Subject: Small robot arm for our test benches

Hello,

I run the automation team at a plant that makes small sensors. We need a desktop robot arm with eight powered rotary joints and a two-finger gripper. It will lift parts out of trays and present them to probes behind fixtures, where our ordinary arms cannot bend round. We will build about ten a year ourselves and look after them ourselves.

It must carry 0.25 kg at 450 mm from the shoulder joint. Every joint should turn at least 90° either way. Slow is fine: 15°/s at the shoulder and 30°/s elsewhere. The gripper takes parts from 2 to 80 mm wide, presses with at least 10 N a finger, and reports how hard it holds.

The base, cables aside, gets a spot of 150 × 100 mm. The bench top may be drilled and can be reached from below. One person lifts the arm into place, so please keep it under 7 kg. The room is dry and clean.

Each bench has a 24 V supply of 200 W. The arm may take about 160 W of that at its peak. The bench lead ends in an eight-pin GX16 plug with power, CAN and a stop line. Our stores hold NEMA 17 stepping motors (42.3 mm square, 5 mm D shaft), and we want to stay with that frame.

When someone presses stop, or the supply fails, the arm must not drop. Sinking at up to 5°/s is acceptable. After a stop the gripper must keep hold of its part.

A failed drive or its electronics should come out with hand tools while the arm stands on its bench, without dismantling the joints next to it.

Cost matters a good deal. This should be a modest machine, far below a bought industrial arm, but we will pay for good parts where the load needs them.

Regards,
Automation team

---

**The arm mostly lifts itself**

The links set the reach: 193 mm from shoulder to elbow, 165 mm on to the wrist, and 150 mm to the middle of the fingers. With the gripper in line, the payload asks 0.25 × 9.81 × 0.508 = 1.25 N m of the shoulder. Motors and housings ask far more. At each joint's worst pose, and speeding up, I estimate 14 N m at the shoulder, 7.2 at the upper arm's roll and 5.8 at the elbow. These figures need a weighed arm to confirm them.

The base cannot stand free. Some 6.1 kg on a 36.5 mm radius resists only 6.1 × 9.81 × 0.0365 = 2.2 N m. Four M5 studs therefore hold it to the bench, with their nuts underneath.

**Eight joints, one pattern**

The first joint sits in the base. Each of the others is a motor and reducer in a housing 67 mm square, carried by the joint before it. At a bending joint the next link sits on one side, 91.5 mm out. A fork would load the bearings more evenly, but its second cheek would cover the end from which motor and gears must come out. I accept the offset.

Up to the wrist, roll joints alternate with bending joints, so the arm can reach behind a fixture. Two plastic tubes, Ø52 mm with 3.9 mm walls, give the length. At 14 N m the plain tube sees 14,000 / 6,600 mm³ = 2.1 MPa. Its foot is notched for the cable, so the flange inside reaches 20 mm past the notches.

**Turning 0.3 N m into 14**

A 48 mm long NEMA 17 motor holds 0.55 N m, and I count on half. Two ordinary planetary stages with a 12-tooth sun and a 51-tooth ring give 5.25² = 27.6:1. That is 7.6 N m before losses, about half of what is needed.

I choose a Wolfrom reducer instead. Three plain planets roll in a fixed ring and drive an output ring with three teeth more. With 51 and 54 teeth this gives 5.25 × 18 = 94.5:1 in one short unit. Because the difference equals the number of planets, they go in at any tooth.

There are two versions:

- **Slow, 94.5:1**, for shoulder, upper arm roll and elbow. At 14 N m each planet pushes the output ring with 14 / (3 × 0.0216) = 216 N. On 9.6 mm of module 0.8 tooth, with a form factor near 0.4, that is 70 MPa, too much for nylon. The planets are hobbed 42CrMo4 on needle bearings; rings and carrier are 7075.
- **Fast, 59.5:1**, for the other five. Hobbed acetal planets run in sintered PA12 rings. On the shoulder it would give 0.275 × 59.5 × 0.55 = 9 N m, so it cannot serve there. At its full 4.3 N m the tooth sum above gives 18 MPa; whether plastic teeth last at that has to be tested.

**Torque at each axis**

Available torque is half the holding torque × ratio × efficiency, taken as 0.7 slow and 0.55 fast. Both efficiencies are still to be measured.

- Shoulder: 18.2 N m against 14. The 34 mm motor would give only 8.6.
- Upper arm roll: 8.6 against 7.2, the tightest margin.
- Elbow: 8.6 against 5.8.
- Forearm roll: 4.3 against an estimated 2.4, without speeding up.
- Wrist pitch and wrist turn: 4.3 each, for less than the forearm roll sees.
- Tool roll: 2.3 from a 20 mm motor. Its axis runs through the gripper, so little weight acts on it.
- Base turn: 4.3. Its axis is vertical, so it only has to accelerate the arm.

**Two thin bearings at every output**

One thin ball bearing cannot hold an overturning load, so each output hub runs in two 6808 bearings. Their centres are 17 mm apart at the upper arm's roll: 14 / 0.017 = 820 N each at worst, against a static rating of roughly 4 kN. In the base the links' sideways offsets add to the load, and I take 16 N m; there they stand 32 mm apart, which brings it down to 500 N. A steel ring, ground 0.03 mm thicker than the gap measured on each joint, preloads the pair. At each hub, dowels in reamed holes carry the torque, and M4 bolts clamp the joint against bending. Tightened to 0.6 N m the four press with about 3,000 N, so a Ø40 mm hub end gaps near 18 N m, against 16 in the base. Plastic creeps, so the clamp that lasts has to be measured before release. Four dowels could bind in the tube's flange, so the upper arm's roll has two. Each takes 7.2 / (2 × 0.0145) = 248 N, about as much as each of the shoulder's four.

**Making ten a year**

Ten arms need 70 caps and ten of most housings, which repays no mould. Shells, tubes and base are filament-printed in PETG. The bearing seats are printed upright and then milled, because a raw print does not hold a press fit.

Nylon gears, their carriers and the tube flanges are sintered in PA12. They are nearly as strong across the layers as along them, and teeth come with the part. The slow rings are broached, which needs a way right through. That is why the slow output ring is an open ring, pressed and pinned on a separate hub, while the fast one is a single piece.

**The gripper**

A 12-tooth pinion of 6 mm pitch radius moves two opposed racks. Half the motor's 0.42 N m gives 0.21 / 0.006 = 35 N, or 17 N a finger before friction. Each finger travels 46 mm. One finger has a force-sensing resistor under a rigid pad.

**Nine wires instead of dozens**

With the drivers in the base, eight motors beyond the first joint would send 32 wires across that joint. Instead each joint has its own board, under its cap or in the base, with driver, encoder and stop relay. One bus of nine cores links them: three for 24 V, three for ground, two for CAN and one for stop. Three 3 A contacts share an estimated peak of 6.7 A.

The bus runs inside the tubes and loops outside the first seven joints, with slack for their range. Cable ties at the housings are drawn shut last. With them cut, the cable slides and the cap comes off far enough to reach its plugs.

Brakes would lengthen every housing. The relays short the motor windings instead, and the reducer multiplies their drag.

**Assembly and service**

The base is built first, with its reducer hanging in the neck. Each housing then gets its rear bearing, its hub and its front bearing, in that order and with the rings backed, so that no pressing force passes through the balls. The housing is bolted to the output before it through the grille's opening, or bonded and screwed to a tube. Planets, fixed ring, motor, board and cap follow from behind, and come out the same way. The output ring stays in its bearings.

**Check against the brief**

- Payload and reach: 508 mm to the middle of the fingers with the gripper in line, so the reach is met. Torque covers the estimated loads; a loaded test must confirm it.
- Range: met, from ±100° at the shoulder to ±170°. Near one end of their ranges elbow and wrist pitch fold the arm into itself, and there are no hard stops, so the controller refuses any pose in which the links would touch.
- Speed: set at 15°/s for the shoulder and 30 to 60°/s elsewhere. To be tested at rated torque.
- Gripper: met on width, with 0.35 to 92 mm between pad and finger. By calculation 17 N against 10; friction and the force reading are to be tested.
- Base: met as drawn, 126.5 × 82 mm over the socket. The wider foot that service needs must stay within 150 × 100 mm.
- Mass: met on an estimate of 6.1 kg without the wiring, for which 0.9 kg is left; to be weighed.
- Supply: 24 V × 6.7 A = 161 W, about the 160 W asked; to be measured. That already counts all drives at their peak together. GX16, CAN and stop line: met.
- NEMA 17: met on all nine motors.
- Stop: I estimate sinking at 3°/s at most; to be tested. The gripper holds after a stop, but lets go if the supply itself fails, and there the need is missed. Before release the jaws need a spring that keeps them closed on the part without current; its force, and a place for it over 46 mm of travel, have to be worked out, and the motor must open against it.
- Service: met at seven joints for motor, board, planets and fixed ring, with the arm propped, since an open joint holds nothing. Met for the gripper's motor too: two side screws free the gripper, and its leads unplug under the tool joint's cap and draw out once the plug's shell is off. Missed for a worn output ring, which means parting the joint, and at the base, whose bolts are driven from below, so that the whole arm must come off the bench. For the ring I see no cheap cure: may that joint be parted? Before release the base needs a hatch in its bottom plate, over a hole in the bench, and leads long enough for board, motor and gears to come out downward. Two of the four studs stand in their way and must move out to a wider foot. Two of the long bolts need a new place as well, since the reducer's ears would leave only 0.4 mm of plate beside their seats. The model does not yet have the hatch, the longer leads, the wider foot with its moved studs, the new place for the two long bolts, or the jaw spring. A stand to prop the links must come with each arm and is still to be designed; no joint that carries weight may be opened without it.
- Dry room: suits the open grilles, which keep out neither dust nor water.
- Cost: not costed; a priced parts list must show that it stays far below an industrial arm. Metal gears are confined to three joints.

Two weak spots remain. Lost motion of about 0.4° at a slow joint is 3.5 mm at 508 mm, so this is no precision arm. The base turn's sintered rings may leave 0.28 mm at 21 mm radius, or 6.8 mm at the fingers. How closely must parts meet your probes? Anything finer needs tighter-cut gears. The base's locating tongues have little room for print scatter and may need filing.

design.py (build123d, millimetres) builds the pieces and their assembly, and ends with product, the parts list, where each made piece names the folder of its shop programs. Its other words: bodies: what moves as one, the first standing still; joins: how the copies of a body hold; joints: a tree, each at 0 in the pose drawn; flexible: thin and springy; stops: copies that meet at the end of a range; couples: gears, screws, belts and cables; cables: drawn only; order: each copy with the way it comes from, and how far; show: about six seconds of the product at work; stands: false if it is held, hung or bolted down; mounted: what a wall, door or bench holds; yearly: how many are made in a year; spec: the ratings, loads, sizes and flows of such a product; drives: what moves each axis; tools: tool points with their payload. Part 1 of 3:

FILE: design.py
"""Eight-axis printed desktop arm with a two-finger gripper.

Each joint is a NEMA 17 stepper and a Wolfrom planetary reducer in a housing that the joint before it carries.
A housing's own frame: +z is its output, +x points to the joint that carries it, the grille faces -x, the cap -z.
"""
import functools
import math
from collections import defaultdict, namedtuple

from build123d import *


# ---- Chain
SHOULDER_HEIGHT = 167
OFFSET = 91.5  # between the origins of two housings that are screwed together
UPPER_ARM = 193
FOREARM = 165

# ---- Fits of printed pieces, on the diameter
PRESS, PIN_PRESS = 0.08, 0.04  # these seats are milled, turned or reamed after printing
PUSH = 0.2
SLIDE = 0.6
LEAD_IN = 0.6
GLUE_GAP = 0.3  # sintering takes up to 0.2 of it

# ---- Fits of machined pieces, on the diameter
STUB_SEAT, METAL_SEAT, METAL_PRESS, SKIRT_PRESS, NEEDLE_RUN, ACETAL_RUN = 0.005, 0.01, 0.02, 0.05, 0.03, 0.08

# ---- Screws: clearance holes, counterbores, pilots, and heat-set inserts as (thread, length, hole)
M3_CLEAR, M3_HEAD, M3_SINK, M4_CLEAR, M4_HEAD = 3.4, 6.2, 6.72, 4.5, 8.2
PILOT_29, CLEAR_29, HEAD_29, PILOT_22, NYLON_PILOT_22, CLEAR_22, HEAD_22 = 2.5, 3.2, 5.8, 1.9, 1.7, 2.5, 4.8
INSERT_SHORT, INSERT_M3, INSERT_M4, INSERT_M5 = (3, 4, 4), (3, 5, 4), (4, 8, 5.6), (5, 6, 6.4)

# ---- NEMA 17 face
MOTOR_SIDE, MOTOR_CORNER, MOTOR_PITCH = 42.3, 4.5, 31
MOTOR_PILOT, MOTOR_PILOT_HEIGHT, MOTOR_TAP = 22, 2, 4.5
SHAFT, SHAFT_FLAT, SHAFT_LENGTH, FLAT_LENGTH, SHAFT_RECESS = 5, 2, 24, 15, 2  # the shaft ends so far inside the open rear bell
FLAT_START = SHAFT_LENGTH - FLAT_LENGTH
Motor = namedtuple("Motor", "length front rear shaft torque amps bell_grams stator_grams")
MOTORS = {
    "Shoulder motor": Motor(48, 8, 9, SHAFT_LENGTH, 0.55, 2.0, 53, 313),
    "Joint motor": Motor(34, 8, 9, SHAFT_LENGTH, 0.26, 1.3, 53, 163),
    "Tool motor": Motor(20, 5, 6, 22, 0.14, 1.0, 34, 92),
    "Gripper motor": Motor(40, 8, 9, SHAFT_LENGTH, 0.42, 1.7, 53, 223),
}

# ---- Housings, outside
WIDTH = 67
HALF = WIDTH / 2
NOSE = 47.5
PITCH_CORNER, PITCH_TAPER, PITCH_NOSE_D = 6.5, 31, 63
ROLL_CORNER, ROLL_SHOULDER, COLLAR_D, COLLAR_BORE, LONG_COLLAR = 5.5, 30, 66, 59, 54
PORT_FACE, PORT_FRONT, PORT_CHAMFER, PORT_BLEND = 42.5, 45.5, 9.5, 4
SEAM_X = 15.5
SHOULDER_BACK, JOINT_BACK, TOOL_BACK = 62, 45.5, 31.5  # from the carrying axis to the cap
GRILLE_SHIFT, GRILLE_D, GRILLE_T, GRILLE_HOLE = 3.5, 49, 3, 44
EAR_AT, EAR_D, EAR_T = 19.5, 8, 2
SLOTS, SLOT_PITCH, SLOT_W, SLOT_RIM = 5, 8, 3.6, 20.5
CAP_T, CAP_BEVEL, CAP_CORNER, CAP_SCREW, CAP_SEAT = 7, 3.5, 5, 25.5, 3.6

# ---- Housings, inside
ROOM_X, ROOM_Y, POST = 27, 29.5, 21.7
CAP_FLOOR, TONGUE = 2.4, (2, 30, 2)
CHAMBER_D, RING_SEAT, RING_SCREW = 53, 5, (16, 25.5)
SLEEVE, SLEEVE_HOLE = (4.5, 10, 0.5), 5  # spring pins round the ring's screws take its torque without play: diameter, length, wall; depth in the housing
BEARING, BEARING_BACK, BEARING_SHOULDER, INNER_SHOULDER = (40, 52, 7), 27, 49, 43.6  # 6808, pressed in with epoxy
HALL, HALL_X, HOME_Z, HOME_STRIP = (1.5, 4.1, 3), 28.6, 22.5, (4, 1)  # strip: width, thickness
NOTCH_W, NOTCH_DEPTH, NOTCH_TIE = 5.5, 28, 34  # from the cap
CHANNEL, CHANNEL_D, CHANNEL_SLOT, CHANNEL_TIE = (27.5, 23), 6, 8, 41.5

# ---- Cable ties: each is drawn round a cable and a bar in the wall
TIE_STRAP, TIE_HEAD, TIE_BAR, TIE_WINDOW = (1, 2.5), (3.6, 5, 4.7), 1.9, (4.2, 3.5)  # window: depth, width
TIES = {"Cable tie": 6.2, "Bundle tie": 7}  # inside diameter

# ---- Outputs, and the faces that take them
PORT_DEPTH, PORT_SEAT, TOOL_SEAT, HUB_BORE, PILOT_LENGTH = 8, 28.5, 53, 18.4, 6
PRELOAD_RING = (40.2, 46, 1.5)  # on the front bearing's inner ring; each is ground to its measured gap plus 0.03, so that the bolts seat on the hub's end
Output = namedtuple("Output", "bearing end")  # the front bearing's face, and the hub's end
PORT_OUTPUT = Output(NOSE, OFFSET - PORT_FACE + PORT_DEPTH)
ROLL_OUTPUT, TOOL_OUTPUT = (Output(face, face + PRELOAD_RING[2]) for face in (51, 45))
BOLT_AT, BOLT_PLATE = (5, 13.5), (20, 10, 1.5)  # the bolts lie in two close pairs, so that a key passes the next output ring; each pair bears on a steel plate
DOWEL, DOWELS = (6, 12), [(12.5, 7.5), (-13, 6.5), (-13, -6.5), (12.5, -7.5)]  # in reamed holes they carry the torque without play, and fit one way only
TWO_DOWELS = DOWELS[::2]

# ---- Tubes, bonded with epoxy and screwed at both ends
TUBE_D, TUBE_FOOT, TUBE_BOSS_END, TUBE_BOLT_SEAT = 52, LONG_COLLAR, 84, 67.5
TUBE_SCREW_LOW, TUBE_SCREW_HIGH, TUBE_SCREW_WAYS, SPOT_FACE = 60, 40, (90, 180, 270), 0.4
TUBE_NOTCHES, TUBE_NOTCH_W, TUBE_NOTCH_TOP = (0, -55), 9, 64
BOSS_D, BOSS_FLAT, SPIGOT_END, SPIGOT_BORE, KEY_WAY = 44, 20.5, 50, 30, 5
TUBE_WAY, TUBE_CABLE_FLOOR, TUBE_TIE = 6, TUBE_FOOT + 2, (12, 79)  # tie: x of its wall, z

# ---- Reducer: the sun turns three plain planets, which roll in the fixed ring and turn the output ring beside it
# That ring has three teeth more, so the planets go in at any tooth and need no timing. Profile shifts bring all three meshes to one orbit.
PRESSURE_ANGLE, SUN_TEETH, PLANETS, ORBIT = 20, 12, 3, 13.5
CUT_THIN, SINTERED_THIN = 0.04, 0.2  # off each tooth, for backlash; a sintered one comes out 0.1 to 0.2 thicker than drawn
Gears = namedtuple("Gears", "kind module planet fixed shift sun_tip planet_tip fixed_tip output_tip ring_thin room sleeve efficiency")
# 94.5:1, for the arm's weight: steel planets on needle bearings, aluminium rings and carrier. At a friction of 0.1 it works out at 0.75.
SLOW = Gears("Slow", 0.8, 20, 51, 0.5, 5.8, 9.1, 21.2, 21.1, CUT_THIN, 19, 5, 0.7)
# 59.5:1: hobbed acetal planets, greased on their pins, in sintered nylon rings and carrier. At a friction of 0.08 it works out at 0.57.
FAST = Gears("Fast", 1, 14, 39, 0.4, 7.1, 8.3, 20.15, 20.1, SINTERED_THIN, 18, 7, 0.55)
MOTOR_FACE, PLATE_FRONT, PLATE_HOLE, PLATE_BOSS, PLATE_RIM = -9, -5, 15.4, 19, 46.4
RING_D, RING_EARS, RING_CLIP, RING_FRONT, RING_FILLET, RING_RECESS = 52.7, (42.6, 58.2), 67.6, 8.6, 8, -1.3
PLANET_BACK, PLANET_FRONT, PLANET_LEAD, PLANET_BORE_CHAMFER = -0.8, 19, 0.5, 0.3
PLANET_PIN, PIN_BACK, PIN_LENGTH, NEEDLE_BEARING = 4, -4.6, 27.8, (4, 8, 8)  # HK0408
CARRIER_D, CARRIER_BACK, CARRIER_FRONT, END_PLAY = 36, -4.7, 23.3, 0.3
CARRIER_POST_AT, CARRIER_BORE, CARRIER_SEAT, CARRIER_DOWEL = 14, PLATE_BOSS + SLIDE, -2.7, (5, 2)
CARRIER_BEARING, STUB_SHOULDER = (8, 16, 5), 10.4  # 688: pressed on the carrier, and a push fit in the hub
OUTPUT_D, OUTPUT_BACK, TEETH_END, OUTPUT_WEB, OUTPUT_FRONT, OUTPUT_BORE = 50, 9.4, 19.8, 23.7, 26.2, (13.6, 31)  # bore: diameter, end
STRIP_SEAT = OUTPUT_D - HOME_STRIP[1]

# ---- The slow output ring is open, so that a broach passes through; it is pressed on its hub and pinned
SKIRT_BORE, HUB_CAVITY, RING_PIN, RING_PIN_Z, RING_PIN_WAYS = 46, 36.8, (2.5, 6), 22, (45, 135, 225, 315)
HUB_TAP, HUB_DRILL, POST_TAP, POST_DRILL, SLOW_PLATE_D = (4, 12), (3.3, 15), (3, 8), (2.5, 11), 38

# ---- Joint board, on the cap's two face screws
BOARD_SCREW, BOARD_BACK, BOARD_SEAT, BOARD_T = 16.5, 4.6, 4, 1.6  # seat: of the screws' heads, behind the board
BOARD_X, BOARD_Y, BOARD_NOTCH, BOARD_NARROW = 25, 28.5, 20.7, 16
PLUG_Y, BUS_X, PLUG_PITCH, HEADER_WALL = 25, 9.7, 2, 0.55
Plug = namedtuple("Plug", "poles rows depth header height amps")  # poles in a row; header, height: alone and mated
PLUG_KINDS = {**{f"PH{poles}": Plug(poles, 1, 4.5, 6, 8, 2) for poles in (3, 4, 6)}, "PHD10": Plug(5, 2, 5, 6.5, 8.8, 3)}  # JST
PLUGS = {  # kind, x, y, turn
    "Joint board": {"bus in": ("PHD10", BUS_X, PLUG_Y, 0), "bus out": ("PHD10", -BUS_X, PLUG_Y, 180), "home": ("PH3", 10, -PLUG_Y, 0), "motor": ("PH4", -11, -PLUG_Y, 0)},
    "Tool board": {"bus in": ("PHD10", BUS_X, PLUG_Y, 0), "home": ("PH3", -14, PLUG_Y, 0), "gripper": ("PH6", -9, -PLUG_Y, 0), "motor": ("PH4", 11, -PLUG_Y, 0)},
}
SIDES = {  # the side on which a housing has its bus plugs, and the x of each cable notch there, with its tie
    "Shoulder housing": (-1, {-BUS_X: "Bundle tie", BUS_X: "Cable tie"}),
    "Roll housing": (1, {BUS_X: "Cable tie"}),
    "Elbow housing": (-1, {BUS_X: "Cable tie"}),
    "Pitch housing": (1, {-BUS_X: "Cable tie"}),
    "Wrist housing": (1, {-BUS_X: "Cable tie", BUS_X: "Cable tie"}),
    "Tool housing": (-1, {-BUS_X: "Cable tie"}),
}
ENCODER_D, ENCODER_MAGNETS = 6, {"Encoder magnet": 2.5, "Long encoder magnet": 5}  # on the rotor's end, 1 mm over the chip

# ---- Base
BASE_R, BASE_END, BASE_CORNER, BASE_WALL, LIP = 36.5, 90, 6, 2.9, 1.4
BOTTOM_T, BASE_SEAM, COVER_Z, COVER_T, NECK_D = 7, 13, 62, 4, 65
BASE_BOLT_AT = 32.6
NECK_SCREWS = [(-BASE_BOLT_AT, 0), (0, BASE_BOLT_AT), (0, -BASE_BOLT_AT), (BASE_BOLT_AT, 0)]  # the last stands in a bulkhead
END_SCREWS = [(84, 30), (84, -30)]
BASE_SCREWS = NECK_SCREWS + END_SCREWS
BASE_POST_D, BASE_SCREW_SEAT, NUT_M3, WASHER_M3 = 6.4, 4, (5.5, 2.4), (3.2, 6, 0.5)
BULKHEAD_T, BULKHEAD_SLOT = 4, (12, 44)  # slots for the wires: width, top
BENCH_STUDS, BENCH_HOLE, BENCH_BOSS = [(-18, 21), (-18, -21), (74, 18), (74, -18)], 7, (10.4, 8.5)  # blind, for M5 studs with nuts under the bench
NECK_ORIGIN = SHOULDER_HEIGHT - OFFSET
BASE_ORIGIN = COVER_Z - RING_SEAT
NECK_SPAN = NECK_ORIGIN - BASE_ORIGIN  # the first axis has its bearings so much further apart
BASE_OUTPUT = Output(*(z + NECK_SPAN for z in PORT_OUTPUT))
BASE_BOARD_Z = 9
BASE_BACK = BASE_ORIGIN - BASE_BOARD_Z - CAP_T + BOARD_BACK  # motor and board stand as in the other joints
WIRE_SLOT, WIRE_RIB = (26, 6), (70, 3, 31)  # the rib for their tie: x, thickness, height of the tie
SOCKET_AT, SOCKET_D, SOCKET_PINS, SOCKET_BACK = (60, 36), 16, 3.8, 12  # GX16

# ---- Gripper, in the frame of the last housing
TOOL_RING_D, TOOL_FRONT, TOOL_GROOVE, TOOL_SCREW_Z, TOOL_SCREW_SEAT = 55, 56, (53.5, 0.6), 51.5, 21  # groove: z, depth
KEY_D, KEY_FLAT, KEY_END = 18, 7, 47.3
GRIPPER_FACE = 105
ADAPTOR_FRONT = GRIPPER_FACE - MOTORS["Gripper motor"].length
ADAPTOR_SEAT = 60
BODY_L, BODY_H, BULGE_H, BULGE_TOP, BULGE_FOOT = 138, 35, 45, 26, 48
BODY_FLOOR, LID_Z, LID_FRONT = 109, 117.5, 121
LID_SCREW_X, LID_SCREW_Y, LID_SCREW_SINK = 18.5, 60, 1.5
LID_SLOT_X, LID_STEP, LID_END_R = 15.5, (19, 14), 3.2  # the step in the bulge: x, y
LID_PEG, LID_PEG_SLOT, LID_END_CLEAR = 4, 5.2, 2.8  # one peg locates the lid, the other clocks it in a slot; the end screws' holes are coarse
JAW_OPEN, JAW_TRAVEL = 46.5, 46  # each finger from the middle
RACK_BACK, RACK_START, NECK_Y, NECK_TOP, FINGER_PIN_Z = 12.3, -55, (9, 19), 130.5, 126
RACK_MODULE, RACK_ANGLE, PINION_TEETH, RACK_THIN = 1, 25, 12, 0.16  # the racks' side play adds to their backlash
PINION_R = RACK_MODULE * PINION_TEETH / 2
RACK_TIP, RACK_ROOT = PINION_R - RACK_MODULE, PINION_R + 1.25 * RACK_MODULE
FINGER_H, FINGER_ROOT, FINGER_TIP, ROOT_T, TIP_T = 43, 128, 168, 14, 5
FINGER_FRAME, FINGER_WEB, CARRIAGE = 3, 4, (30, 6, 22, 134)  # carriage: height, from y, to y, to z
FINGER_PANEL, PANEL_DEPTH = [(2.5, 129.5), (12.5, 129.5), (12.5, 133), (3.5, 158), (2.5, 158)], 0.8  # sunk in its edges
TIP_HOLE_AT, TIP_HOLE, TIP_SINK = (18, 164.5), 2, (4, 4.5)  # sink: diameter, floor
SENSOR_Z, SENSOR_D, SENSOR_T, TAIL_W, TAIL_Z, TAIL_END = 150, 18.3, 0.45, 7, 135.5, 35
PAD, PAD_RECESS, PAD_PUCK, FINGER_TIE = (30, 1.2, 26), 1.4, (11, 0.4), (7, 146)

# ---- Wiring
BEND, BUS_D, WIRE_D, MOTOR_WIRE_D, HALL_WIRE_D, GRIPPER_LEAD_D, SENSOR_LEAD_D = 3, 4.2, 1.4, 1.1, 0.8, 2.6, 3
WIRE_PITCH, NOTCH_BENDS, CABLE_LIFT, LOOP_BEND = 1.45, (6.6, 14.3), BUS_D / 2 + 0.1, 16
HOME_FOLD = 5.2  # between the legs of the base's home wires
RED, BLACK, GREEN, BLUE, YELLOW = "#c8281e plastic", "#181818 plastic", "#289048 plastic", "#2858c0 plastic", "#d8a820 plastic"
BUS_WIRES, MOTOR_WIRES, HALL_WIRES = [RED] * 3 + [BLACK] * 3 + [YELLOW, GREEN, BLUE], [BLACK, GREEN, RED, BLUE], [RED, BLACK, YELLOW]

UP = (Align.CENTER, Align.CENTER, Align.MIN)
CUT = Mode.SUBTRACT


# ================================================================ Features

def turned(*profile, mode=Mode.ADD):
    """A profile of (radius, z) revolved about z."""
    with BuildSketch(Plane.XZ) as section:
        Polygon(*profile, align=None)
    revolve(section.sketch, axis=Axis.Z, mode=mode)


def prism(outline, start, end, plane=Plane.XY, mode=Mode.ADD, taper=0):
    way = plane.z_dir * math.copysign(1, end - start)
    extrude(plane.offset(start) * outline, amount=abs(end - start), dir=way, taper=taper, mode=mode)


def rounds(d, start, end, spots=((0, 0),), plane=Plane.XY, mode=Mode.ADD):
    with Locations(*[plane.offset(min(start, end)).location * Pos(*spot) for spot in spots]):
        Cylinder(d / 2, abs(end - start), align=UP, mode=mode)


def holes(d, start, end, spots=((0, 0),), plane=Plane.XY):
    rounds(d, start, end, spots, plane, CUT)


def block(xs, ys, zs, mode=Mode.ADD):
    with Locations((sum(xs) / 2, sum(ys) / 2, sum(zs) / 2)):
        Box(abs(xs[1] - xs[0]), abs(ys[1] - ys[0]), abs(zs[1] - zs[0]), mode=mode)


def insert_holes(insert, mouth, way, spots=((0, 0),), plane=Plane.XY, beyond=2.5):
    """The seat of a heat-set insert, with room for the screw's tip behind it."""
    thread, length, hole = insert
    holes(hole, mouth, mouth + way * length, spots, plane)
    holes(thread + 0.3, mouth, mouth + way * (length + beyond), spots, plane)


def corners(x, y):
    return [(x, y), (-x, y), (-x, -y), (x, -y)]


def around(radius, count, start=0):
    return [(radius * math.cos(math.radians(start + 360 * k / count)), radius * math.sin(math.radians(start + 360 * k / count))) for k in range(count)]


def radial(angle, z):
    """A plane whose normal leaves the z axis at that height."""
    return Plane(origin=(0, 0, z), x_dir=(0, 0, 1), z_dir=(*around(1, 1, angle)[0], 0))


def keyed(d, flat, toward=180):
    """A circle with one flat, which clocks two pieces and carries their torque."""
    with BuildSketch() as outline:
        Circle(d / 2)
        with Locations(Rot(0, 0, toward) * Pos(flat + d / 2, 0)):
            Rectangle(d, d, mode=CUT)
    return outline.sketch


def spigot(d, flat, root, tip, toward=180, plane=Plane.XY):
    lead = tip - math.copysign(LEAD_IN, tip - root)
    prism(keyed(d, flat, toward), root, lead, plane)
    loft([plane.offset(lead) * keyed(d, flat, toward), plane.offset(tip) * keyed(d - 2 * LEAD_IN, flat - LEAD_IN, toward)], ruled=True)


def socket(d, flat, mouth, floor, toward=180, plane=Plane.XY, play=PUSH):
    """Takes the spigot of that size."""
    d, flat, lead = d + play, flat + play / 2, mouth + math.copysign(LEAD_IN, floor - mouth)
    prism(keyed(d, flat, toward), mouth, floor, plane, CUT)
    loft([plane.offset(lead) * keyed(d, flat, toward), plane.offset(mouth) * keyed(d + 2 * LEAD_IN, flat + LEAD_IN, toward)], ruled=True, mode=CUT)


def bolt_plate_outline(play=0):
    with BuildSketch() as outline:
        SlotOverall(BOLT_PLATE[0] + play, BOLT_PLATE[1] + play)
    return outline.sketch


def bolt_plate_pockets(floor, mouth, plane=Plane.XY):
    for side in (1, -1):
        prism(Pos(0, side * BOLT_AT[1]) * bolt_plate_outline(PUSH), floor, mouth, plane, CUT)


def tie_plane(at, outward, along):
    """On a wall's face: x leaves the wall, z runs with the cable."""
    return Plane(origin=at, x_dir=outward, z_dir=along)


def tie_anchor(plane, tie="Cable tie"):
    """A window in the wall, with a half-round bar across it."""
    r, (depth, width) = TIES[tie] / 2, TIE_WINDOW
    with BuildSketch() as window:
        Rectangle(2 * depth, 2 * (r + TIE_STRAP[0] + 1))
        with Locations((r - TIE_BAR, 0)):
            Circle(r - 0.05, mode=CUT)
    prism(window.sketch, -width / 2, width / 2, plane, CUT)


def bevelled_square(side, bevel, radius=0):
    with BuildSketch() as outline:
        Rectangle(side, side)
        chamfer(outline.vertices(), bevel)
        if radius:
            fillet(outline.vertices(), radius)
    return outline.sketch


def involute(angle):
    return math.tan(angle) - angle


@functools.cache
def gear_outline(module, teeth, shift, thin, inner, outer, angle=PRESSURE_ANGLE):
    """Involute teeth between two radii, one of them on +x."""
    pitch, angle = module * teeth / 2, math.radians(angle)
    base, thickness = pitch * math.cos(angle), module * (math.pi / 2 + 2 * shift * math.tan(angle)) - thin
    half = lambda r: thickness / 2 / pitch + involute(angle) - involute(math.acos(min(base / r, 1)))
    at = lambda r, a: (r * math.cos(a), r * math.sin(a))
    foot, step = max(inner, base), 2 * math.pi / teeth
    flank = (foot, (foot + outer) / 2, outer)
    with BuildSketch() as outline:
        with BuildLine():
            for a in (k * step for k in range(teeth)):
                for side in (-1, 1):
                    ThreePointArc(*[at(r, a + side * half(r)) for r in flank])
                    if foot > inner:
                        Line(at(inner, a + side * half(foot)), at(foot, a + side * half(foot)))
                Line(at(outer, a - half(outer)), at(outer, a + half(outer)))
                Line(at(inner, a + half(foot)), at(inner, a + step - half(foot)))
        make_face()
    return outline.sketch


def mesh_shift(gears, teeth):
    """The profile shift that a mesh needs at the planets' orbit; teeth: the two wheels' sum, or with a ring their difference."""
    angle = math.radians(PRESSURE_ANGLE)
    working = math.acos(gears.module * teeth / 2 * math.cos(angle) / ORBIT)
    return (involute(working) - involute(angle)) * teeth / 2 / math.tan(angle)


def planet_outline(gears):
    return gear_outline(gears.module, gears.planet, gears.shift, CUT_THIN, gears.module * (gears.planet / 2 + gears.shift - 1.25), gears.planet_tip)


def sun_outline(gears):
    shift, root = mesh_shift(gears, SUN_TEETH + gears.planet) - gears.shift, ORBIT - gears.planet_tip - gears.module / 4
    return Rot(0, 0, 180 / SUN_TEETH) * gear_outline(gears.module, SUN_TEETH, shift, SINTERED_THIN, root, gears.sun_tip)


def ring_room(gears, output=False):
    """The room inside the fixed or the output ring, with a gap on +x."""
    teeth, tip = (gears.fixed + PLANETS, gears.output_tip) if output else (gears.fixed, gears.fixed_tip)
    shift, root = mesh_shift(gears, teeth - gears.planet) + gears.shift, ORBIT + gears.planet_tip + gears.module / 4
    return gear_outline(gears.module, teeth, shift, -gears.ring_thin, tip, root)


def carrier_ratio(gears):
    return 1 + gears.fixed / SUN_TEETH


def reduction(gears):
    return carrier_ratio(gears) * (gears.fixed + PLANETS) / PLANETS


def sleeves_of(gears):
    return RING_SCREWS if gears == SLOW else RING_SCREWS[::2]


RING_SCREWS = corners(*RING_SCREW)
CAP_SCREWS = corners(CAP_SCREW, CAP_SCREW)
MOTOR_SCREWS = corners(MOTOR_PITCH / 2, MOTOR_PITCH / 2)
BOLTS = corners(*BOLT_AT)
BOARD_SCREWS = [(0, BOARD_SCREW), (0, -BOARD_SCREW)]
PINS, CARRIER_POSTS = around(ORBIT, PLANETS), around(CARRIER_POST_AT, PLANETS, 180 / PLANETS)
EARS = [(EAR_AT, -EAR_AT), (-EAR_AT, -EAR_AT)]
PORT_PLANE = Plane(origin=(OFFSET, 0, 0), x_dir=(0, 0, -1), z_dir=(-1, 0, 0))  # the output before a housing, seen from that housing
TUBE_ANCHOR = tie_plane((TUBE_TIE[0], 0, TUBE_TIE[1]), (-1, 0, 0), (0, 0, 1))
CHANNEL_ANCHOR = tie_plane((CHANNEL[0] - CABLE_LIFT, CHANNEL[1], CHANNEL_TIE), (1, 0, 0), (0, 0, 1))
BASE_ANCHOR = tie_plane((WIRE_RIB[0], BASE_WALL + WIRE_RIB[1] - BASE_R, WIRE_RIB[2]), (0, 1, 0), (0, 0, 1))
SOCKET_CUPS = [(0, 0), *around(SOCKET_PINS, 7, 90)]
FINGER_ANCHOR = tie_plane((FINGER_H / 2, *FINGER_TIE), (1, 0, 0), (0, 0, 1))


# ================================================================ Housings

def pitch_skin(back):
    """A bevelled box that runs out into a round nose."""
    square = bevelled_square(WIDTH, PITCH_CORNER, 6)
    turns = sorted(math.degrees(math.atan2(v.Y, v.X)) for v in square.vertices())
    with BuildSketch() as nose:
        with BuildLine():
            for a, b in zip(turns, turns[1:] + [turns[0] + 360]):
                CenterArc((0, 0), PITCH_NOSE_D / 2, a, b - a)
        make_face()
    prism(square, -back, PITCH_TAPER)
    loft([Pos(0, 0, PITCH_TAPER) * square, Pos(0, 0, NOSE) * nose.sketch], ruled=True)


def roll_skin(back, collar):
    """A rounded box whose front corners sweep into a round collar."""
    r = COLLAR_D / 2
    with BuildSketch(Plane.XZ) as section:
        Polygon((0, -back), (r + 12, -back), (r + 12, ROLL_SHOULDER - 1), (r, ROLL_SHOULDER + 2), (r, collar), (0, collar), align=None)
        fillet(section.vertices().group_by(Axis.X)[-1].sort_by(Axis.Y)[-1], 7)
        fillet(section.vertices().filter_by(lambda v: abs(v.X - r) < 0.01).sort_by(Axis.Y)[0], 6)
        fillet(section.vertices().filter_by(lambda v: abs(v.X - r) < 0.01).sort_by(Axis.Y)[-1], 2)
    prism(bevelled_square(WIDTH, ROLL_CORNER, 7), -back, collar)
    revolve(section.sketch, axis=Axis.Z, mode=Mode.INTERSECT)


def port_block(back):
    """The saddle that takes the output before it: square toward the nose, round toward the cap."""
    with BuildPart() as saddle:
        with BuildSketch(Plane.YZ):
            Rectangle(WIDTH, PORT_FRONT, align=(Align.CENTER, Align.MIN))
            Circle(HALF)
        extrude(amount=PORT_FACE)
        chamfer(saddle.edges().filter_by(Axis.Y).group_by(Axis.Z)[-1].sort_by(Axis.X)[-1], PORT_CHAMFER)
        fillet(saddle.edges().filter_by(Axis.Y).filter_by_position(Axis.X, 1, WIDTH).filter_by_position(Axis.Z, 1, WIDTH), PORT_BLEND)
        block((0, WIDTH), (-WIDTH, WIDTH), (-back, -WIDTH), CUT)
    add(saddle.part)


def port(dowels):
    """Takes the hub before it, with its dowels; the four bolts are driven through the grille's opening."""
    face, floor, d = OFFSET - PORT_FACE, PORT_OUTPUT.end, BEARING[0] + 2 * PUSH
    holes(d, face, floor, plane=PORT_PLANE)
    with Locations(PORT_PLANE.offset(face)):
        Cone(d / 2 + LEAD_IN, d / 2, LEAD_IN, align=UP, mode=CUT)
    holes(DOWEL[0], floor, OFFSET, dowels, PORT_PLANE)
    holes(M4_CLEAR, floor, OFFSET, BOLTS, PORT_PLANE)
    bolt_plate_pockets(OFFSET - PORT_SEAT, OFFSET, PORT_PLANE)


def room():
    """The motor's room, between four corner posts."""
    with BuildSketch() as outline:
        Rectangle(2 * ROOM_X, 2 * ROOM_Y)
        with Locations(*corners(POST + 10, POST + 10)):
            RectangleRounded(20, 20, CAP_SCREW - POST, mode=CUT)
    return outline.sketch


def gear_chamber(output):
    """The output ring's chamber, two bearing seats either side of a shoulder, and the groove of the home sensor."""
    chamber, seat, shoulder = CHAMBER_D / 2, (BEARING[1] - PRESS) / 2, BEARING_SHOULDER / 2
    rear, front, mouth = BEARING_BACK + BEARING[2], output.bearing - BEARING[2], output.bearing
    turned((0, RING_SEAT), (chamber + LEAD_IN, RING_SEAT), (chamber, RING_SEAT + LEAD_IN), (chamber, BEARING_BACK - LEAD_IN), (seat, BEARING_BACK),
           (seat, rear), (shoulder, rear), (shoulder, front), (seat, front), (seat, mouth - LEAD_IN), (seat + LEAD_IN, mouth), (0, mouth), mode=CUT)
    block((0, HALL_X), (-HALL[1] / 2 - PUSH, HALL[1] / 2 + PUSH), (MOTOR_FACE - 6, HOME_Z + HALL[2] / 2), CUT)


def notch_anchor(back, side, x):
    return tie_plane((x, side * HALF, NOTCH_TIE - back), (0, side, 0), (0, 0, 1))


def hollow(back, shift, output, name):
    """What all housings share: room, chamber, inserts, the grille's opening, and cable notches, open toward the cap, each with its kind of tie."""
    prism(room(), -back, RING_SEAT, mode=CUT)
    gear_chamber(output)
    holes(SLEEVE[0], RING_SEAT, RING_SEAT + SLEEVE_HOLE, RING_SCREWS)
    insert_holes(INSERT_M3, RING_SEAT + SLEEVE_HOLE, 1, RING_SCREWS, beyond=3)
    insert_holes(INSERT_M3, -back, 1, CAP_SCREWS)
    reach = ROOM_X + TONGUE[0] + PUSH / 2
    block((-reach, reach), (-(TONGUE[1] + PUSH) / 2, (TONGUE[1] + PUSH) / 2), (-back, -back + TONGUE[2] + PUSH), CUT)
    holes(GRILLE_HOLE, -HALF, 0, [(0, shift)], Plane.YZ)
    holes(PILOT_29, -HALF, -POST, [(y, z + shift) for y, z in EARS], Plane.YZ)
    side, notches = SIDES[name]
    for x, tie in notches.items():
        with BuildSketch() as notch:
            with Locations((-back, x)):
                SlotOverall(2 * NOTCH_DEPTH, NOTCH_W)
        prism(notch.sketch, side * PLUG_Y, side * WIDTH, Plane.ZX, CUT)
        tie_anchor(notch_anchor(back, side, x), tie)


def collar_recess(output, collar):
    holes(COLLAR_BORE, output.bearing, collar)


def front_channel(back):
    """The way of the outgoing cable from its plug, past the reducer, to a tie in a slot outside. With that tie cut, the cable slides and the cap comes off."""
    end, y, half, mouth = CHANNEL[0] + CABLE_LIFT, CHANNEL[1], CHANNEL_SLOT / 2, min(plug_top(back) + 30, RING_SEAT)
    holes(CHANNEL_D, mouth, LONG_COLLAR, [CHANNEL])
    with BuildSketch() as slot:
        Polygon((BUS_X, PLUG_Y - half), (end, y - half), (end, y + half), (BUS_X, PLUG_Y + half), align=None)
    prism(slot.sketch, plug_top(back) + 6, mouth, mode=CUT)
    wide = TIES["Cable tie"] / 2 + TIE_STRAP[0] + 1
    block((CHANNEL_ANCHOR.origin.X, PORT_FACE), (y - wide, y + wide), (CHANNEL_TIE - TIE_WINDOW[1], PORT_FRONT), CUT)
    tie_anchor(CHANNEL_ANCHOR)


def seams(back):
    with BuildSketch() as grooves:
        with Locations((SEAM_X, HALF), (SEAM_X, -HALF)):
            Rectangle(1, 1, rotation=45)
    prism(grooves.sketch, -back, NOSE, mode=CUT)


def make_shoulder_housing():
    with BuildPart() as housing:
        pitch_skin(SHOULDER_BACK)
        port_block(SHOULDER_BACK)
        hollow(SHOULDER_BACK, GRILLE_SHIFT, PORT_OUTPUT, "Shoulder housing")
        port(TWO_DOWELS)
    return housing.part


def make_roll_housing():
    with BuildPart() as housing:
        roll_skin(JOINT_BACK, LONG_COLLAR)
        port_block(JOINT_BACK)
        collar_recess(ROLL_OUTPUT, LONG_COLLAR)
        hollow(JOINT_BACK, GRILLE_SHIFT, ROLL_OUTPUT, "Roll housing")
        port(DOWELS)
        front_channel(JOINT_BACK)
    return housing.part


def housing_on_tube(name):
    """Stands on a tube by a hollow spigot, through which its cable arrives."""
    side = SIDES[name][0]
    with BuildPart() as housing:
        pitch_skin(JOINT_BACK)
        spigot(BOSS_D, BOSS_FLAT, HALF, SPIGOT_END, 270, Plane.YZ)
        hollow(JOINT_BACK, 0, PORT_OUTPUT, name)
        holes(SPIGOT_BORE, HALF, SPIGOT_END, plane=Plane.YZ)
        holes(KEY_WAY, OFFSET - SPIGOT_END, OFFSET, BOLTS, PORT_PLANE)  # a long key reaches the bolts at the tube's foot
        block((POST, HALF), (-5 * side, 14 * side), (MOTOR_FACE - 10, MOTOR_FACE + 6), CUT)  # cable way
        for way in TUBE_SCREW_WAYS:
            boss_insert_hole(Plane(Rot(0, -90, 0) * radial(way, -TUBE_SCREW_HIGH).location), way)
    return housing.part


def make_elbow_housing():
    return housing_on_tube("Elbow housing")


def make_pitch_housing():
    return housing_on_tube("Pitch housing")


def make_wrist_housing():
    with BuildPart() as housing:
        roll_skin(JOINT_BACK, NOSE)
        port_block(JOINT_BACK)
        seams(JOINT_BACK)
        hollow(JOINT_BACK, GRILLE_SHIFT, PORT_OUTPUT, "Wrist housing")
        port(TWO_DOWELS)
    return housing.part


def make_tool_housing():
    with BuildPart() as housing:
        roll_skin(TOOL_BACK, NOSE)
        port_block(TOOL_BACK)
        seams(TOOL_BACK)
        collar_recess(TOOL_OUTPUT, NOSE)
        hollow(TOOL_BACK, GRILLE_SHIFT, TOOL_OUTPUT, "Tool housing")
        port(TWO_DOWELS)
        front_channel(TOOL_BACK)
    return housing.part


def make_cap():
    with BuildPart() as cap:
        prism(bevelled_square(WIDTH, CAP_CORNER, 7), 0, CAP_T)
        chamfer(cap.edges().group_by(Axis.Z)[0], CAP_BEVEL)
        fillet(cap.edges().filter_by_position(Axis.Z, CAP_BEVEL - 0.01, CAP_BEVEL + 0.01), 5)
        for side in (1, -1):
            block((side * ROOM_X, side * (ROOM_X + TONGUE[0])), (-TONGUE[1] / 2, TONGUE[1] / 2), (CAP_T, CAP_T + TONGUE[2]))
        chamfer(cap.edges().group_by(Axis.Z)[-1], 0.4)
        prism(room(), CAP_FLOOR, CAP_T, mode=CUT)
        rounds(7, CAP_FLOOR, BOARD_BACK, BOARD_SCREWS)
        holes(M3_CLEAR, 0, CAP_T, CAP_SCREWS + BOARD_SCREWS)
        holes(M3_HEAD, 0, CAP_SEAT, CAP_SCREWS)
        holes(M3_HEAD, 0, BOARD_BACK - BOARD_SEAT, BOARD_SCREWS)
    return cap.part


def make_grille():
    """Lies on z = 0; its slots run toward one of its two ears."""
    with BuildPart() as grille:
        r, lip = GRILLE_D / 2, (GRILLE_HOLE - SLIDE) / 2
        turned((0, -1.5), (lip - 0.4, -1.5), (lip, -1.1), (lip, 0), (r, 0), (r, GRILLE_T - 1), (r - 1, GRILLE_T), (0, GRILLE_T))
        rounds(EAR_D, 0, EAR_T, EARS)
        holes(M3_HEAD, EAR_T, GRILLE_T, EARS)
        holes(CLEAR_29, 0, EAR_T, EARS)
        with BuildSketch() as slots:
            with GridLocations(0, SLOT_PITCH, 1, SLOTS):
                Rectangle(GRILLE_D, SLOT_W)
            Circle(SLOT_RIM, mode=Mode.INTERSECT)
            fillet(slots.vertices(), 0.6)
        prism(Rot(0, 0, -45) * slots.sketch, -1.5, GRILLE_T, mode=CUT)
    return grille.part


# ================================================================ Reducer

def ring_outline():
    """A disc with two ears for the four screws."""
    with BuildSketch() as outline:
        Rectangle(*RING_EARS)
        Circle(RING_CLIP / 2, mode=Mode.INTERSECT)
        Circle(RING_D / 2)
        fillet(outline.vertices().filter_by(lambda v: abs(abs(v.X) - RING_EARS[0] / 2) < 0.01 and abs(v.Y) < RING_SCREW[1] - 5), RING_FILLET)
    return outline.sketch


def make_motor_plate():
    """Takes the NEMA 17 face; its rim centres it in the fixed ring, and the carrier runs on its boss."""
    with BuildPart() as plate:
        prism(ring_outline(), MOTOR_FACE, PLATE_FRONT)
        rim, boss, top = PLATE_RIM / 2, PLATE_BOSS / 2, RING_RECESS
        turned((rim - 3, PLATE_FRONT), (rim, PLATE_FRONT), (rim, PLATE_FRONT + 0.8), (rim - 0.4, PLATE_FRONT + 1.2), (rim - 3, PLATE_FRONT + 1.2))
        turned((0, PLATE_FRONT), (boss, PLATE_FRONT), (boss, top - 0.4), (boss - 0.4, top), (0, top))
        holes(PLATE_HOLE, MOTOR_FACE, top)
        pilot = (MOTOR_PILOT + PUSH) / 2
        turned((0, MOTOR_FACE), (pilot + 0.4, MOTOR_FACE), (pilot, MOTOR_FACE + 0.4), (pilot, MOTOR_FACE + MOTOR_PILOT_HEIGHT + PUSH), (0, MOTOR_FACE + MOTOR_PILOT_HEIGHT + PUSH), mode=CUT)
        holes(M3_CLEAR, MOTOR_FACE, PLATE_FRONT, RING_SCREWS)
        holes(7.4, PLATE_FRONT, 0, MOTOR_SCREWS)
        with Locations(*[(x, y, PLATE_FRONT) for x, y in MOTOR_SCREWS]):
            CounterSinkHole(M3_CLEAR / 2, M3_SINK / 2, PLATE_FRONT - MOTOR_FACE, 90)
    return plate.part


def fixed_ring(gears):
    with BuildPart() as ring:
        rounds(RING_D, PLATE_FRONT, RING_FRONT)
        chamfer(ring.edges().group_by(Axis.Z)[-1], LEAD_IN)
        prism(ring_outline(), PLATE_FRONT, RING_SEAT)
        holes(PLATE_RIM + PUSH, PLATE_FRONT, RING_RECESS)
        prism(ring_room(gears), PLATE_FRONT, RING_FRONT, mode=CUT)
        holes(M3_CLEAR, PLATE_FRONT, RING_SEAT, RING_SCREWS)
        holes(SLEEVE[0], RING_SEAT - gears.sleeve, RING_SEAT, sleeves_of(gears))
    return ring.part


def make_fast_fixed_ring():
    return fixed_ring(FAST)


def make_slow_fixed_ring():
    return fixed_ring(SLOW)


def shaft_bore(start, flat, end):
    """For the 5 mm D shaft: its flat drives, and epoxy holds the wheel along it."""
    r = (SHAFT + GLUE_GAP) / 2
    holes(2 * r, start, flat)
    prism(keyed(2 * r, SHAFT_FLAT + GLUE_GAP / 2, 0), flat, end, mode=CUT)
    turned((0, start), (r + 0.3, start), (r - 0.2, start + 0.5), (0, start + 0.5), mode=CUT)


def sun(gears):
    with BuildPart() as wheel:
        prism(sun_outline(gears), PLATE_FRONT, RING_FRONT)
        shaft_bore(PLATE_FRONT, MOTOR_FACE + FLAT_START, RING_FRONT)
    return wheel.part


def make_slow_sun():
    return sun(SLOW)


def make_fast_sun():
    return sun(FAST)


def planet(gears, bore):
    """The same teeth run through both rings; their bevelled ends find the gaps."""
    with BuildPart() as wheel:
        prism(planet_outline(gears), PLANET_BACK, PLANET_FRONT)
        r, hole, edge = gears.planet_tip, bore / 2, PLANET_BORE_CHAMFER
        for end, way in ((PLANET_BACK, 1), (PLANET_FRONT, -1)):
            turned((r - PLANET_LEAD, end), (r + PLANET_LEAD, end), (r + PLANET_LEAD, end + 2 * way * PLANET_LEAD), mode=CUT)
        turned((0, PLANET_BACK), (hole + edge, PLANET_BACK), (hole, PLANET_BACK + edge), (hole, PLANET_FRONT - edge), (hole + edge, PLANET_FRONT), (0, PLANET_FRONT), mode=CUT)
    return wheel.part


def make_slow_planet():
    return planet(SLOW, NEEDLE_BEARING[1] - METAL_PRESS)


def make_fast_planet():
    return planet(FAST, PLANET_PIN + ACETAL_RUN)


def carrier(gears, press, pin_press):
    """The two rings tilt the planets, so the posts fill the room between them, and the pins go right through both cheeks."""
    r, stub, top, cheek = CARRIER_D / 2, (CARRIER_BEARING[0] + press) / 2, OUTPUT_WEB + CARRIER_BEARING[2], PLANET_FRONT + END_PLAY
    turned((0, cheek), (r, cheek), (r, CARRIER_FRONT - 0.4), (r - 0.4, CARRIER_FRONT), (STUB_SHOULDER / 2, CARRIER_FRONT),
           (STUB_SHOULDER / 2, OUTPUT_WEB), (stub, OUTPUT_WEB), (stub, top - 0.5), (stub - 0.5, top), (0, top))
    with BuildSketch() as posts:
        Circle(r)
        Circle(CARRIER_BORE / 2, mode=CUT)
        with PolarLocations(ORBIT, PLANETS):
            Circle(gears.room / 2, mode=CUT)
        if gears == FAST:
            fillet(posts.vertices(), 0.8)
    prism(posts.sketch, PLANET_BACK - END_PLAY, cheek)
    holes(PLANET_PIN - pin_press, cheek, CARRIER_FRONT, PINS)


def make_carrier():
    with BuildPart() as cage:
        carrier(FAST, PRESS, PIN_PRESS)
        foot = PLANET_BACK - END_PLAY
        with BuildSketch() as slots:  # radial: the plate's pegs find them at any shrinkage, and bear on their flanks
            with PolarLocations(CARRIER_POST_AT, PLANETS, 180 / PLANETS):
                SlotOverall(CARRIER_DOWEL[0] + SLIDE, CARRIER_DOWEL[0] + PUSH)
        prism(slots.sketch, foot, foot + CARRIER_DOWEL[1] + PUSH, mode=CUT)
        holes(NYLON_PILOT_22, CARRIER_BACK, CARRIER_SEAT + 11, CARRIER_POSTS)
    return cage.part


def make_slow_carrier():
    with BuildPart() as cage:
        carrier(SLOW, STUB_SEAT, METAL_PRESS)
        foot = PLANET_BACK - END_PLAY
        for d, depth in (POST_TAP, POST_DRILL):
            holes(d, foot, foot + depth, CARRIER_POSTS)
    return cage.part


def carrier_plate(d, pin_press):
    bore, top = CARRIER_BORE / 2, PLANET_BACK - END_PLAY
    turned((bore + 0.4, CARRIER_BACK), (d / 2 - 0.4, CARRIER_BACK), (d / 2, CARRIER_BACK + 0.4), (d / 2, top), (bore, top), (bore, CARRIER_BACK + 0.4))
    holes(PLANET_PIN - pin_press, CARRIER_BACK, top, PINS)


def make_carrier_plate():
    with BuildPart() as plate:
        top = PLANET_BACK - END_PLAY
        carrier_plate(CARRIER_D, PIN_PRESS)
        rounds(CARRIER_DOWEL[0], top, top + CARRIER_DOWEL[1], CARRIER_POSTS)
        chamfer(plate.edges().group_by(Axis.Z)[-1], 0.3)
        holes(CLEAR_22, CARRIER_BACK, top + CARRIER_DOWEL[1], CARRIER_POSTS)
        holes(HEAD_22, CARRIER_BACK, CARRIER_SEAT, CARRIER_POSTS)
    return plate.part


def make_slow_carrier_plate():
    with BuildPart() as plate:
        carrier_plate(SLOW_PLATE_D, METAL_PRESS)
        with Locations(*[Pos(x, y, CARRIER_BACK) * Rot(180, 0, 0) for x, y in CARRIER_POSTS]):
            CounterSinkHole(M3_CLEAR / 2, M3_SINK / 2, PLANET_BACK - CARRIER_BACK, 90)
    return plate.part


def output_rim():
    """The outside of an output ring from back to front, with the groove of the home strip."""
    r, floor, half = OUTPUT_D / 2, STRIP_SEAT / 2, (HOME_STRIP[0] + PUSH) / 2
    return [(r, OUTPUT_BACK), (r, HOME_Z - half), (floor, HOME_Z - half), (floor, HOME_Z + half), (r, HOME_Z + half), (r, OUTPUT_FRONT - 0.4), (r - 0.4, OUTPUT_FRONT)]


def hub(rim, cavity, press, output, dowels, dowel_press):
    """Runs through both output bearings and into what it carries; rim: its outside behind them."""
    r, bore, end, (neck, neck_end) = (BEARING[0] + press) / 2, HUB_BORE / 2, output.end, OUTPUT_BORE
    seat, top = (CARRIER_BEARING[1] + METAL_SEAT) / 2, OUTPUT_WEB + CARRIER_BEARING[2]
    turned((cavity / 2, rim[0][1]), *rim, (INNER_SHOULDER / 2, OUTPUT_FRONT), (INNER_SHOULDER / 2, BEARING_BACK), (r, BEARING_BACK), (r, end - LEAD_IN), (r - LEAD_IN, end),
           (bore + LEAD_IN, end), (bore, end - LEAD_IN), (bore, neck_end), (neck / 2, neck_end), (neck / 2, top),
           (seat, top), (seat, OUTPUT_WEB + 0.4), (seat + 0.4, OUTPUT_WEB), (cavity / 2, OUTPUT_WEB))
    holes(DOWEL[0] - dowel_press, end - DOWEL[1] / 2, end, dowels)


def ring_pin_holes():
    for angle in RING_PIN_WAYS:
        holes(RING_PIN[0] - METAL_PRESS, HUB_CAVITY / 2 - 1, OUTPUT_D, plane=radial(angle, RING_PIN_Z))


def make_slow_output_ring():
    with BuildPart() as ring:
        skirt = SKIRT_BORE / 2
        turned((SLOW.output_tip - 1, OUTPUT_BACK), *output_rim(), (skirt + 0.4, OUTPUT_FRONT), (skirt, OUTPUT_FRONT - 0.4), (skirt, TEETH_END), (SLOW.output_tip - 1, TEETH_END))
        prism(ring_room(SLOW, True), OUTPUT_BACK, TEETH_END, mode=CUT)
        ring_pin_holes()
    return ring.part


def slow_hub(output, dowels):
    with BuildPart() as piece:
        r = (SKIRT_BORE + SKIRT_PRESS) / 2
        hub([(r - 0.4, TEETH_END), (r, TEETH_END + 0.4), (r, OUTPUT_FRONT)], HUB_CAVITY, METAL_SEAT, output, dowels, METAL_PRESS)
        for d, depth in (HUB_TAP, HUB_DRILL):
            holes(d, output.end - depth, output.end, BOLTS)
        ring_pin_holes()
    return piece.part


def make_slow_hub():
    return slow_hub(PORT_OUTPUT, DOWELS)


def make_roll_hub():
    return slow_hub(ROLL_OUTPUT, TWO_DOWELS)


def fast_output_ring(output):
    """Ring and hub in one."""
    with BuildPart() as ring:
        hub(output_rim(), 2 * FAST.output_tip - 1, PRESS, output, TWO_DOWELS, PIN_PRESS)
        prism(ring_room(FAST, True), OUTPUT_BACK, TEETH_END, mode=CUT)
        insert_holes(INSERT_M4, output.end, -1, BOLTS, beyond=3)
    return ring.part


def make_fast_output_ring():
    return fast_output_ring(PORT_OUTPUT)


def make_base_output_ring():
    return fast_output_ring(BASE_OUTPUT)


def make_roll_output_ring():
    return fast_output_ring(ROLL_OUTPUT)


def make_tool_output_ring():
    return fast_output_ring(TOOL_OUTPUT)


def make_preload_ring():
    return make_ring(*PRELOAD_RING)

def make_bolt_plate():
    with BuildPart() as plate:
        prism(bolt_plate_outline(), 0, BOLT_PLATE[2])
        holes(M4_CLEAR, 0, BOLT_PLATE[2], [(BOLT_AT[0], 0), (-BOLT_AT[0], 0)])
    return plate.part


# ================================================================ Flanges and tubes

def boss_surface(way):
    return (BOSS_FLAT if way == 180 else BOSS_D / 2) - 0.3


def boss_insert_hole(plane, way):
    holes(INSERT_M3[2], boss_surface(way), TUBE_D / 2, plane=plane)
    insert_holes(INSERT_M3, boss_surface(way), -1, plane=plane, beyond=2.7)


def make_tube_flange():
    """Its boss reaches well past the tube's notches; the cable enters under a bridge and leaves upward."""
    with BuildPart() as flange:
        back, pilot, (wall, tie) = ROLL_OUTPUT.end, HUB_BORE / 2 - PUSH, TUBE_TIE
        tip = back - PILOT_LENGTH
        turned((0, tip), (pilot - LEAD_IN, tip), (pilot, tip + LEAD_IN), (pilot, back), (TUBE_D / 2, back), (TUBE_D / 2, TUBE_FOOT), (0, TUBE_FOOT))
        spigot(BOSS_D, BOSS_FLAT, TUBE_FOOT, TUBE_BOSS_END)
        holes(DOWEL[0], back, back + DOWEL[1] / 2 + 0.5, TWO_DOWELS)
        holes(M4_CLEAR, back, TUBE_BOSS_END, BOLTS)
        bolt_plate_pockets(TUBE_BOLT_SEAT - BOLT_PLATE[2], TUBE_BOSS_END)
        with BuildSketch() as way:
            roof, bend = TUBE_CABLE_FLOOR + TUBE_WAY, 9
            Polygon((wall - bend, TUBE_CABLE_FLOOR), (TUBE_D, TUBE_CABLE_FLOOR), (TUBE_D, roof), (wall + bend, roof), (wall, roof + bend), (wall, TUBE_BOSS_END), (wall - bend, TUBE_BOSS_END), align=None)
        prism(way.sketch, -TUBE_WAY / 2, TUBE_WAY / 2, Plane.XZ, CUT)
        block((wall - bend - 3, wall), (-5.5, 5.5), (tie - 4, TUBE_BOSS_END), CUT)  # room for the tie
        tie_anchor(TUBE_ANCHOR)
        for angle in TUBE_SCREW_WAYS:
            boss_insert_hole(radial(angle, TUBE_SCREW_LOW), angle)
    return flange.part


def tube(distance):
    with BuildPart() as link:
        top = distance - HALF
        rounds(TUBE_D, TUBE_FOOT, top)
        socket(BOSS_D, BOSS_FLAT, TUBE_FOOT, top - 2 * LEAD_IN)
        socket(BOSS_D, BOSS_FLAT, top, top - 3 * LEAD_IN)
        for way in TUBE_SCREW_WAYS:
            for z in (TUBE_SCREW_LOW, distance - TUBE_SCREW_HIGH):
                holes(M3_CLEAR, 0, TUBE_D, plane=radial(way, z))
                holes(M3_HEAD, TUBE_D / 2 - SPOT_FACE, TUBE_D, plane=radial(way, z))
        with BuildSketch() as notch:
            SlotOverall(2 * (TUBE_NOTCH_TOP - TUBE_FOOT), TUBE_NOTCH_W)
        for way in TUBE_NOTCHES:
            prism(notch.sketch, 0, TUBE_D, radial(way, TUBE_FOOT), CUT)
    return link.part


def make_lower_tube():
    return tube(UPPER_ARM)


def make_upper_tube():
    return tube(FOREARM)


# ================================================================ Base

def base_outline(inset=0):
    with BuildSketch() as outline:
        Rectangle(BASE_END - inset, 2 * (BASE_R - inset), align=(Align.MIN, Align.CENTER))
        fillet(outline.vertices().group_by(Axis.X)[-1], BASE_CORNER - inset)
        Circle(BASE_R - inset)
    return outline.sketch


def base_tongues(inset, width, start, end, mode=Mode.ADD):
    """Four ribs along the walls, so far inside the outline, that locate the shell on the plate and the cover on the shell."""
    y, x, more = BASE_R - inset, BASE_END - inset, SLIDE * (mode == CUT)
    for side in (1, -1):
        block((38 - more, 58 + more), (side * (y - width), side * y), (start, end), mode)
        block((x - width, x), (side * (16 - more), side * (24 + more)), (start, end), mode)


BASE_BOARD_SCREWS = [(y, x) for x, y in BOARD_SCREWS]
BASE_RING_SCREWS, BASE_SLEEVE_HOLE = RING_SCREWS[1::2], SLEEVE[1] - FAST.sleeve + PUSH  # the lid is thin, so here screws and spring pins stand apart


def make_bottom_plate():
    with BuildPart() as plate:
        prism(base_outline(), 0, BOTTOM_T)
        chamfer(plate.edges().group_by(Axis.Z)[0], 0.5)
        base_tongues(BASE_WALL + PUSH / 2, 2, BOTTOM_T, BOTTOM_T + 2)
        rounds(7, BOTTOM_T, BASE_BOARD_Z, BASE_BOARD_SCREWS)
        holes(M3_CLEAR, 0, BASE_BOARD_Z, BASE_BOARD_SCREWS + BASE_SCREWS)
        holes(M3_HEAD, 0, BASE_BOARD_Z - BOARD_SEAT, BASE_BOARD_SCREWS)
        holes(M3_HEAD, 0, BASE_SCREW_SEAT + WASHER_M3[2], BASE_SCREWS)
        rounds(BENCH_BOSS[0], BOTTOM_T, BENCH_BOSS[1], BENCH_STUDS)
        insert_holes(INSERT_M5, 0, 1, BENCH_STUDS, beyond=BENCH_HOLE - INSERT_M5[1])
    return plate.part


def make_base_shell():
    with BuildPart() as shell:
        prism(base_outline(), BOTTOM_T, BASE_SEAM - 0.4)
        loft([Pos(0, 0, BASE_SEAM - 0.4) * base_outline(0.5), Pos(0, 0, BASE_SEAM + 0.4) * base_outline()], ruled=True)
        prism(base_outline(), BASE_SEAM + 0.4, COVER_Z)
        with BuildSketch() as inside:
            add(base_outline(BASE_WALL))
            with Locations(*BASE_SCREWS):
                Circle(BASE_POST_D / 2, mode=CUT)
            with Locations((BASE_BOLT_AT + (BULKHEAD_T - BASE_POST_D) / 2, 0)):
                Rectangle(BULKHEAD_T, 2 * BASE_R, mode=CUT)
            for x, y in END_SCREWS:
                with Locations((x + 3, math.copysign(abs(y) + 3, y))):
                    Rectangle(6 + BASE_POST_D, 6, mode=CUT)
                    Rectangle(6, 6 + BASE_POST_D, mode=CUT)
        prism(inside.sketch, BOTTOM_T, COVER_Z, mode=CUT)
        with BuildSketch() as slots:
            with Locations((BUS_X, BOTTOM_T), (-BUS_X, BOTTOM_T)):
                SlotOverall(2 * (BULKHEAD_SLOT[1] - BOTTOM_T), BULKHEAD_SLOT[0], rotation=90)
        prism(slots.sketch, 0, BASE_BOLT_AT + BASE_POST_D, Plane.YZ, CUT)
        with BuildSketch() as relief:  # for the ears of the first reducer
            Circle((RING_CLIP + SLIDE) / 2)
            Rectangle(RING_EARS[0] + SLIDE, RING_EARS[1] + SLIDE / 2, mode=Mode.INTERSECT)
        prism(relief.sketch, BASE_ORIGIN + MOTOR_FACE - 1, COVER_Z, mode=CUT)
        block((WIRE_RIB[0] - 8, WIRE_RIB[0] + 8), (BASE_WALL - BASE_R, BASE_ANCHOR.origin.Y), (BOTTOM_T, WIRE_RIB[2] + 8))
        tie_anchor(BASE_ANCHOR, "Bundle tie")
        base_tongues(BASE_WALL - LIP, LIP, COVER_Z, COVER_Z + LIP)
        holes(M3_CLEAR, BOTTOM_T, COVER_Z, BASE_SCREWS)
        block((BASE_END - 10, BASE_END), (-WIRE_SLOT[0] / 2, WIRE_SLOT[0] / 2), (COVER_Z - WIRE_SLOT[1], COVER_Z), CUT)
        holes(SOCKET_D + 0.2, 0, BASE_R, [SOCKET_AT[::-1]], Plane.ZX)
    return shell.part


def make_base_cover():
    """The lid of the base, with the neck that holds the first axis's reducer."""
    with BuildPart() as chamber:
        rounds(NECK_D, RING_SEAT, NOSE + NECK_SPAN)
        chamfer(chamber.edges().group_by(Axis.Z)[-1], 0.8)
        prism(Rot(0, 0, 180) * base_outline(), RING_SEAT, RING_SEAT + COVER_T)
        gear_chamber(BASE_OUTPUT)
        holes(SLEEVE[0], RING_SEAT, RING_SEAT + BASE_SLEEVE_HOLE, sleeves_of(FAST))
        insert_holes(INSERT_SHORT, RING_SEAT, 1, BASE_RING_SCREWS, beyond=1.5)
    with BuildPart() as cover:
        add(BASE_FRAME * chamber.part)
        base_tongues(BASE_WALL - LIP - PUSH / 2, LIP + PUSH, COVER_Z, COVER_Z + LIP + PUSH, CUT)
        holes(M3_CLEAR, COVER_Z, COVER_Z + COVER_T, BASE_SCREWS)
        with BuildSketch() as traps:
            for x, y in NECK_SCREWS:
                with Locations(Pos(x, y) * Rot(0, 0, math.degrees(math.atan2(y, x)))):
                    RegularPolygon((NUT_M3[0] + PUSH) / 2, 6, major_radius=False)
        prism(traps.sketch, COVER_Z + COVER_T, COVER_Z + COVER_T + NUT_M3[1] + 1.2, mode=CUT)
    return cover.part


# ================================================================ Gripper

def make_tool_flange():
    with BuildPart() as flange:
        r, back, (z, depth) = TOOL_RING_D / 2, TOOL_OUTPUT.end, TOOL_GROOVE
        turned((0, back), (r, back), (r, z - depth), (r - depth, z), (r, z + depth), (r, TOOL_FRONT - 1.2), (r - 1.2, TOOL_FRONT), (0, TOOL_FRONT))
        socket(KEY_D, KEY_FLAT, TOOL_FRONT, back, 90)
        holes(DOWEL[0], back, back + DOWEL[1] / 2 + 0.5, TWO_DOWELS)
        holes(M4_CLEAR, back, TOOL_FRONT, BOLTS)
        holes(M4_HEAD, TOOL_SEAT, TOOL_FRONT, BOLTS)
        for way in (0, 180):
            holes(M3_CLEAR, 0, r, plane=radial(way, TOOL_SCREW_Z))
            holes(M3_HEAD, TOOL_SCREW_SEAT, r, plane=radial(way, TOOL_SCREW_Z))
    return flange.part


def make_motor_adaptor():
    """Holds the gripper motor by its back, on four screws that replace its own."""
    with BuildPart() as adaptor:
        prism(bevelled_square(MOTOR_SIDE, 3), TOOL_FRONT, ADAPTOR_FRONT)
        spigot(KEY_D, KEY_FLAT, TOOL_FRONT, KEY_END, 90)
        holes(M3_CLEAR, TOOL_FRONT, ADAPTOR_FRONT, MOTOR_SCREWS)
        holes(M3_HEAD, TOOL_FRONT, ADAPTOR_SEAT, MOTOR_SCREWS)
        for way in (0, 180):
            holes(INSERT_SHORT[2], KEY_D / 2 - 0.3, KEY_D, plane=radial(way, TOOL_SCREW_Z))
            insert_holes(INSERT_SHORT, KEY_D / 2 - 0.3, -1, plane=radial(way, TOOL_SCREW_Z))
        with BuildSketch() as window:
            SlotOverall(15, 10)
        for way in (90, 270):
            prism(window.sketch, MOTOR_SIDE / 2 - 6, MOTOR_SIDE, radial(way, TOOL_FRONT), CUT)
    return adaptor.part
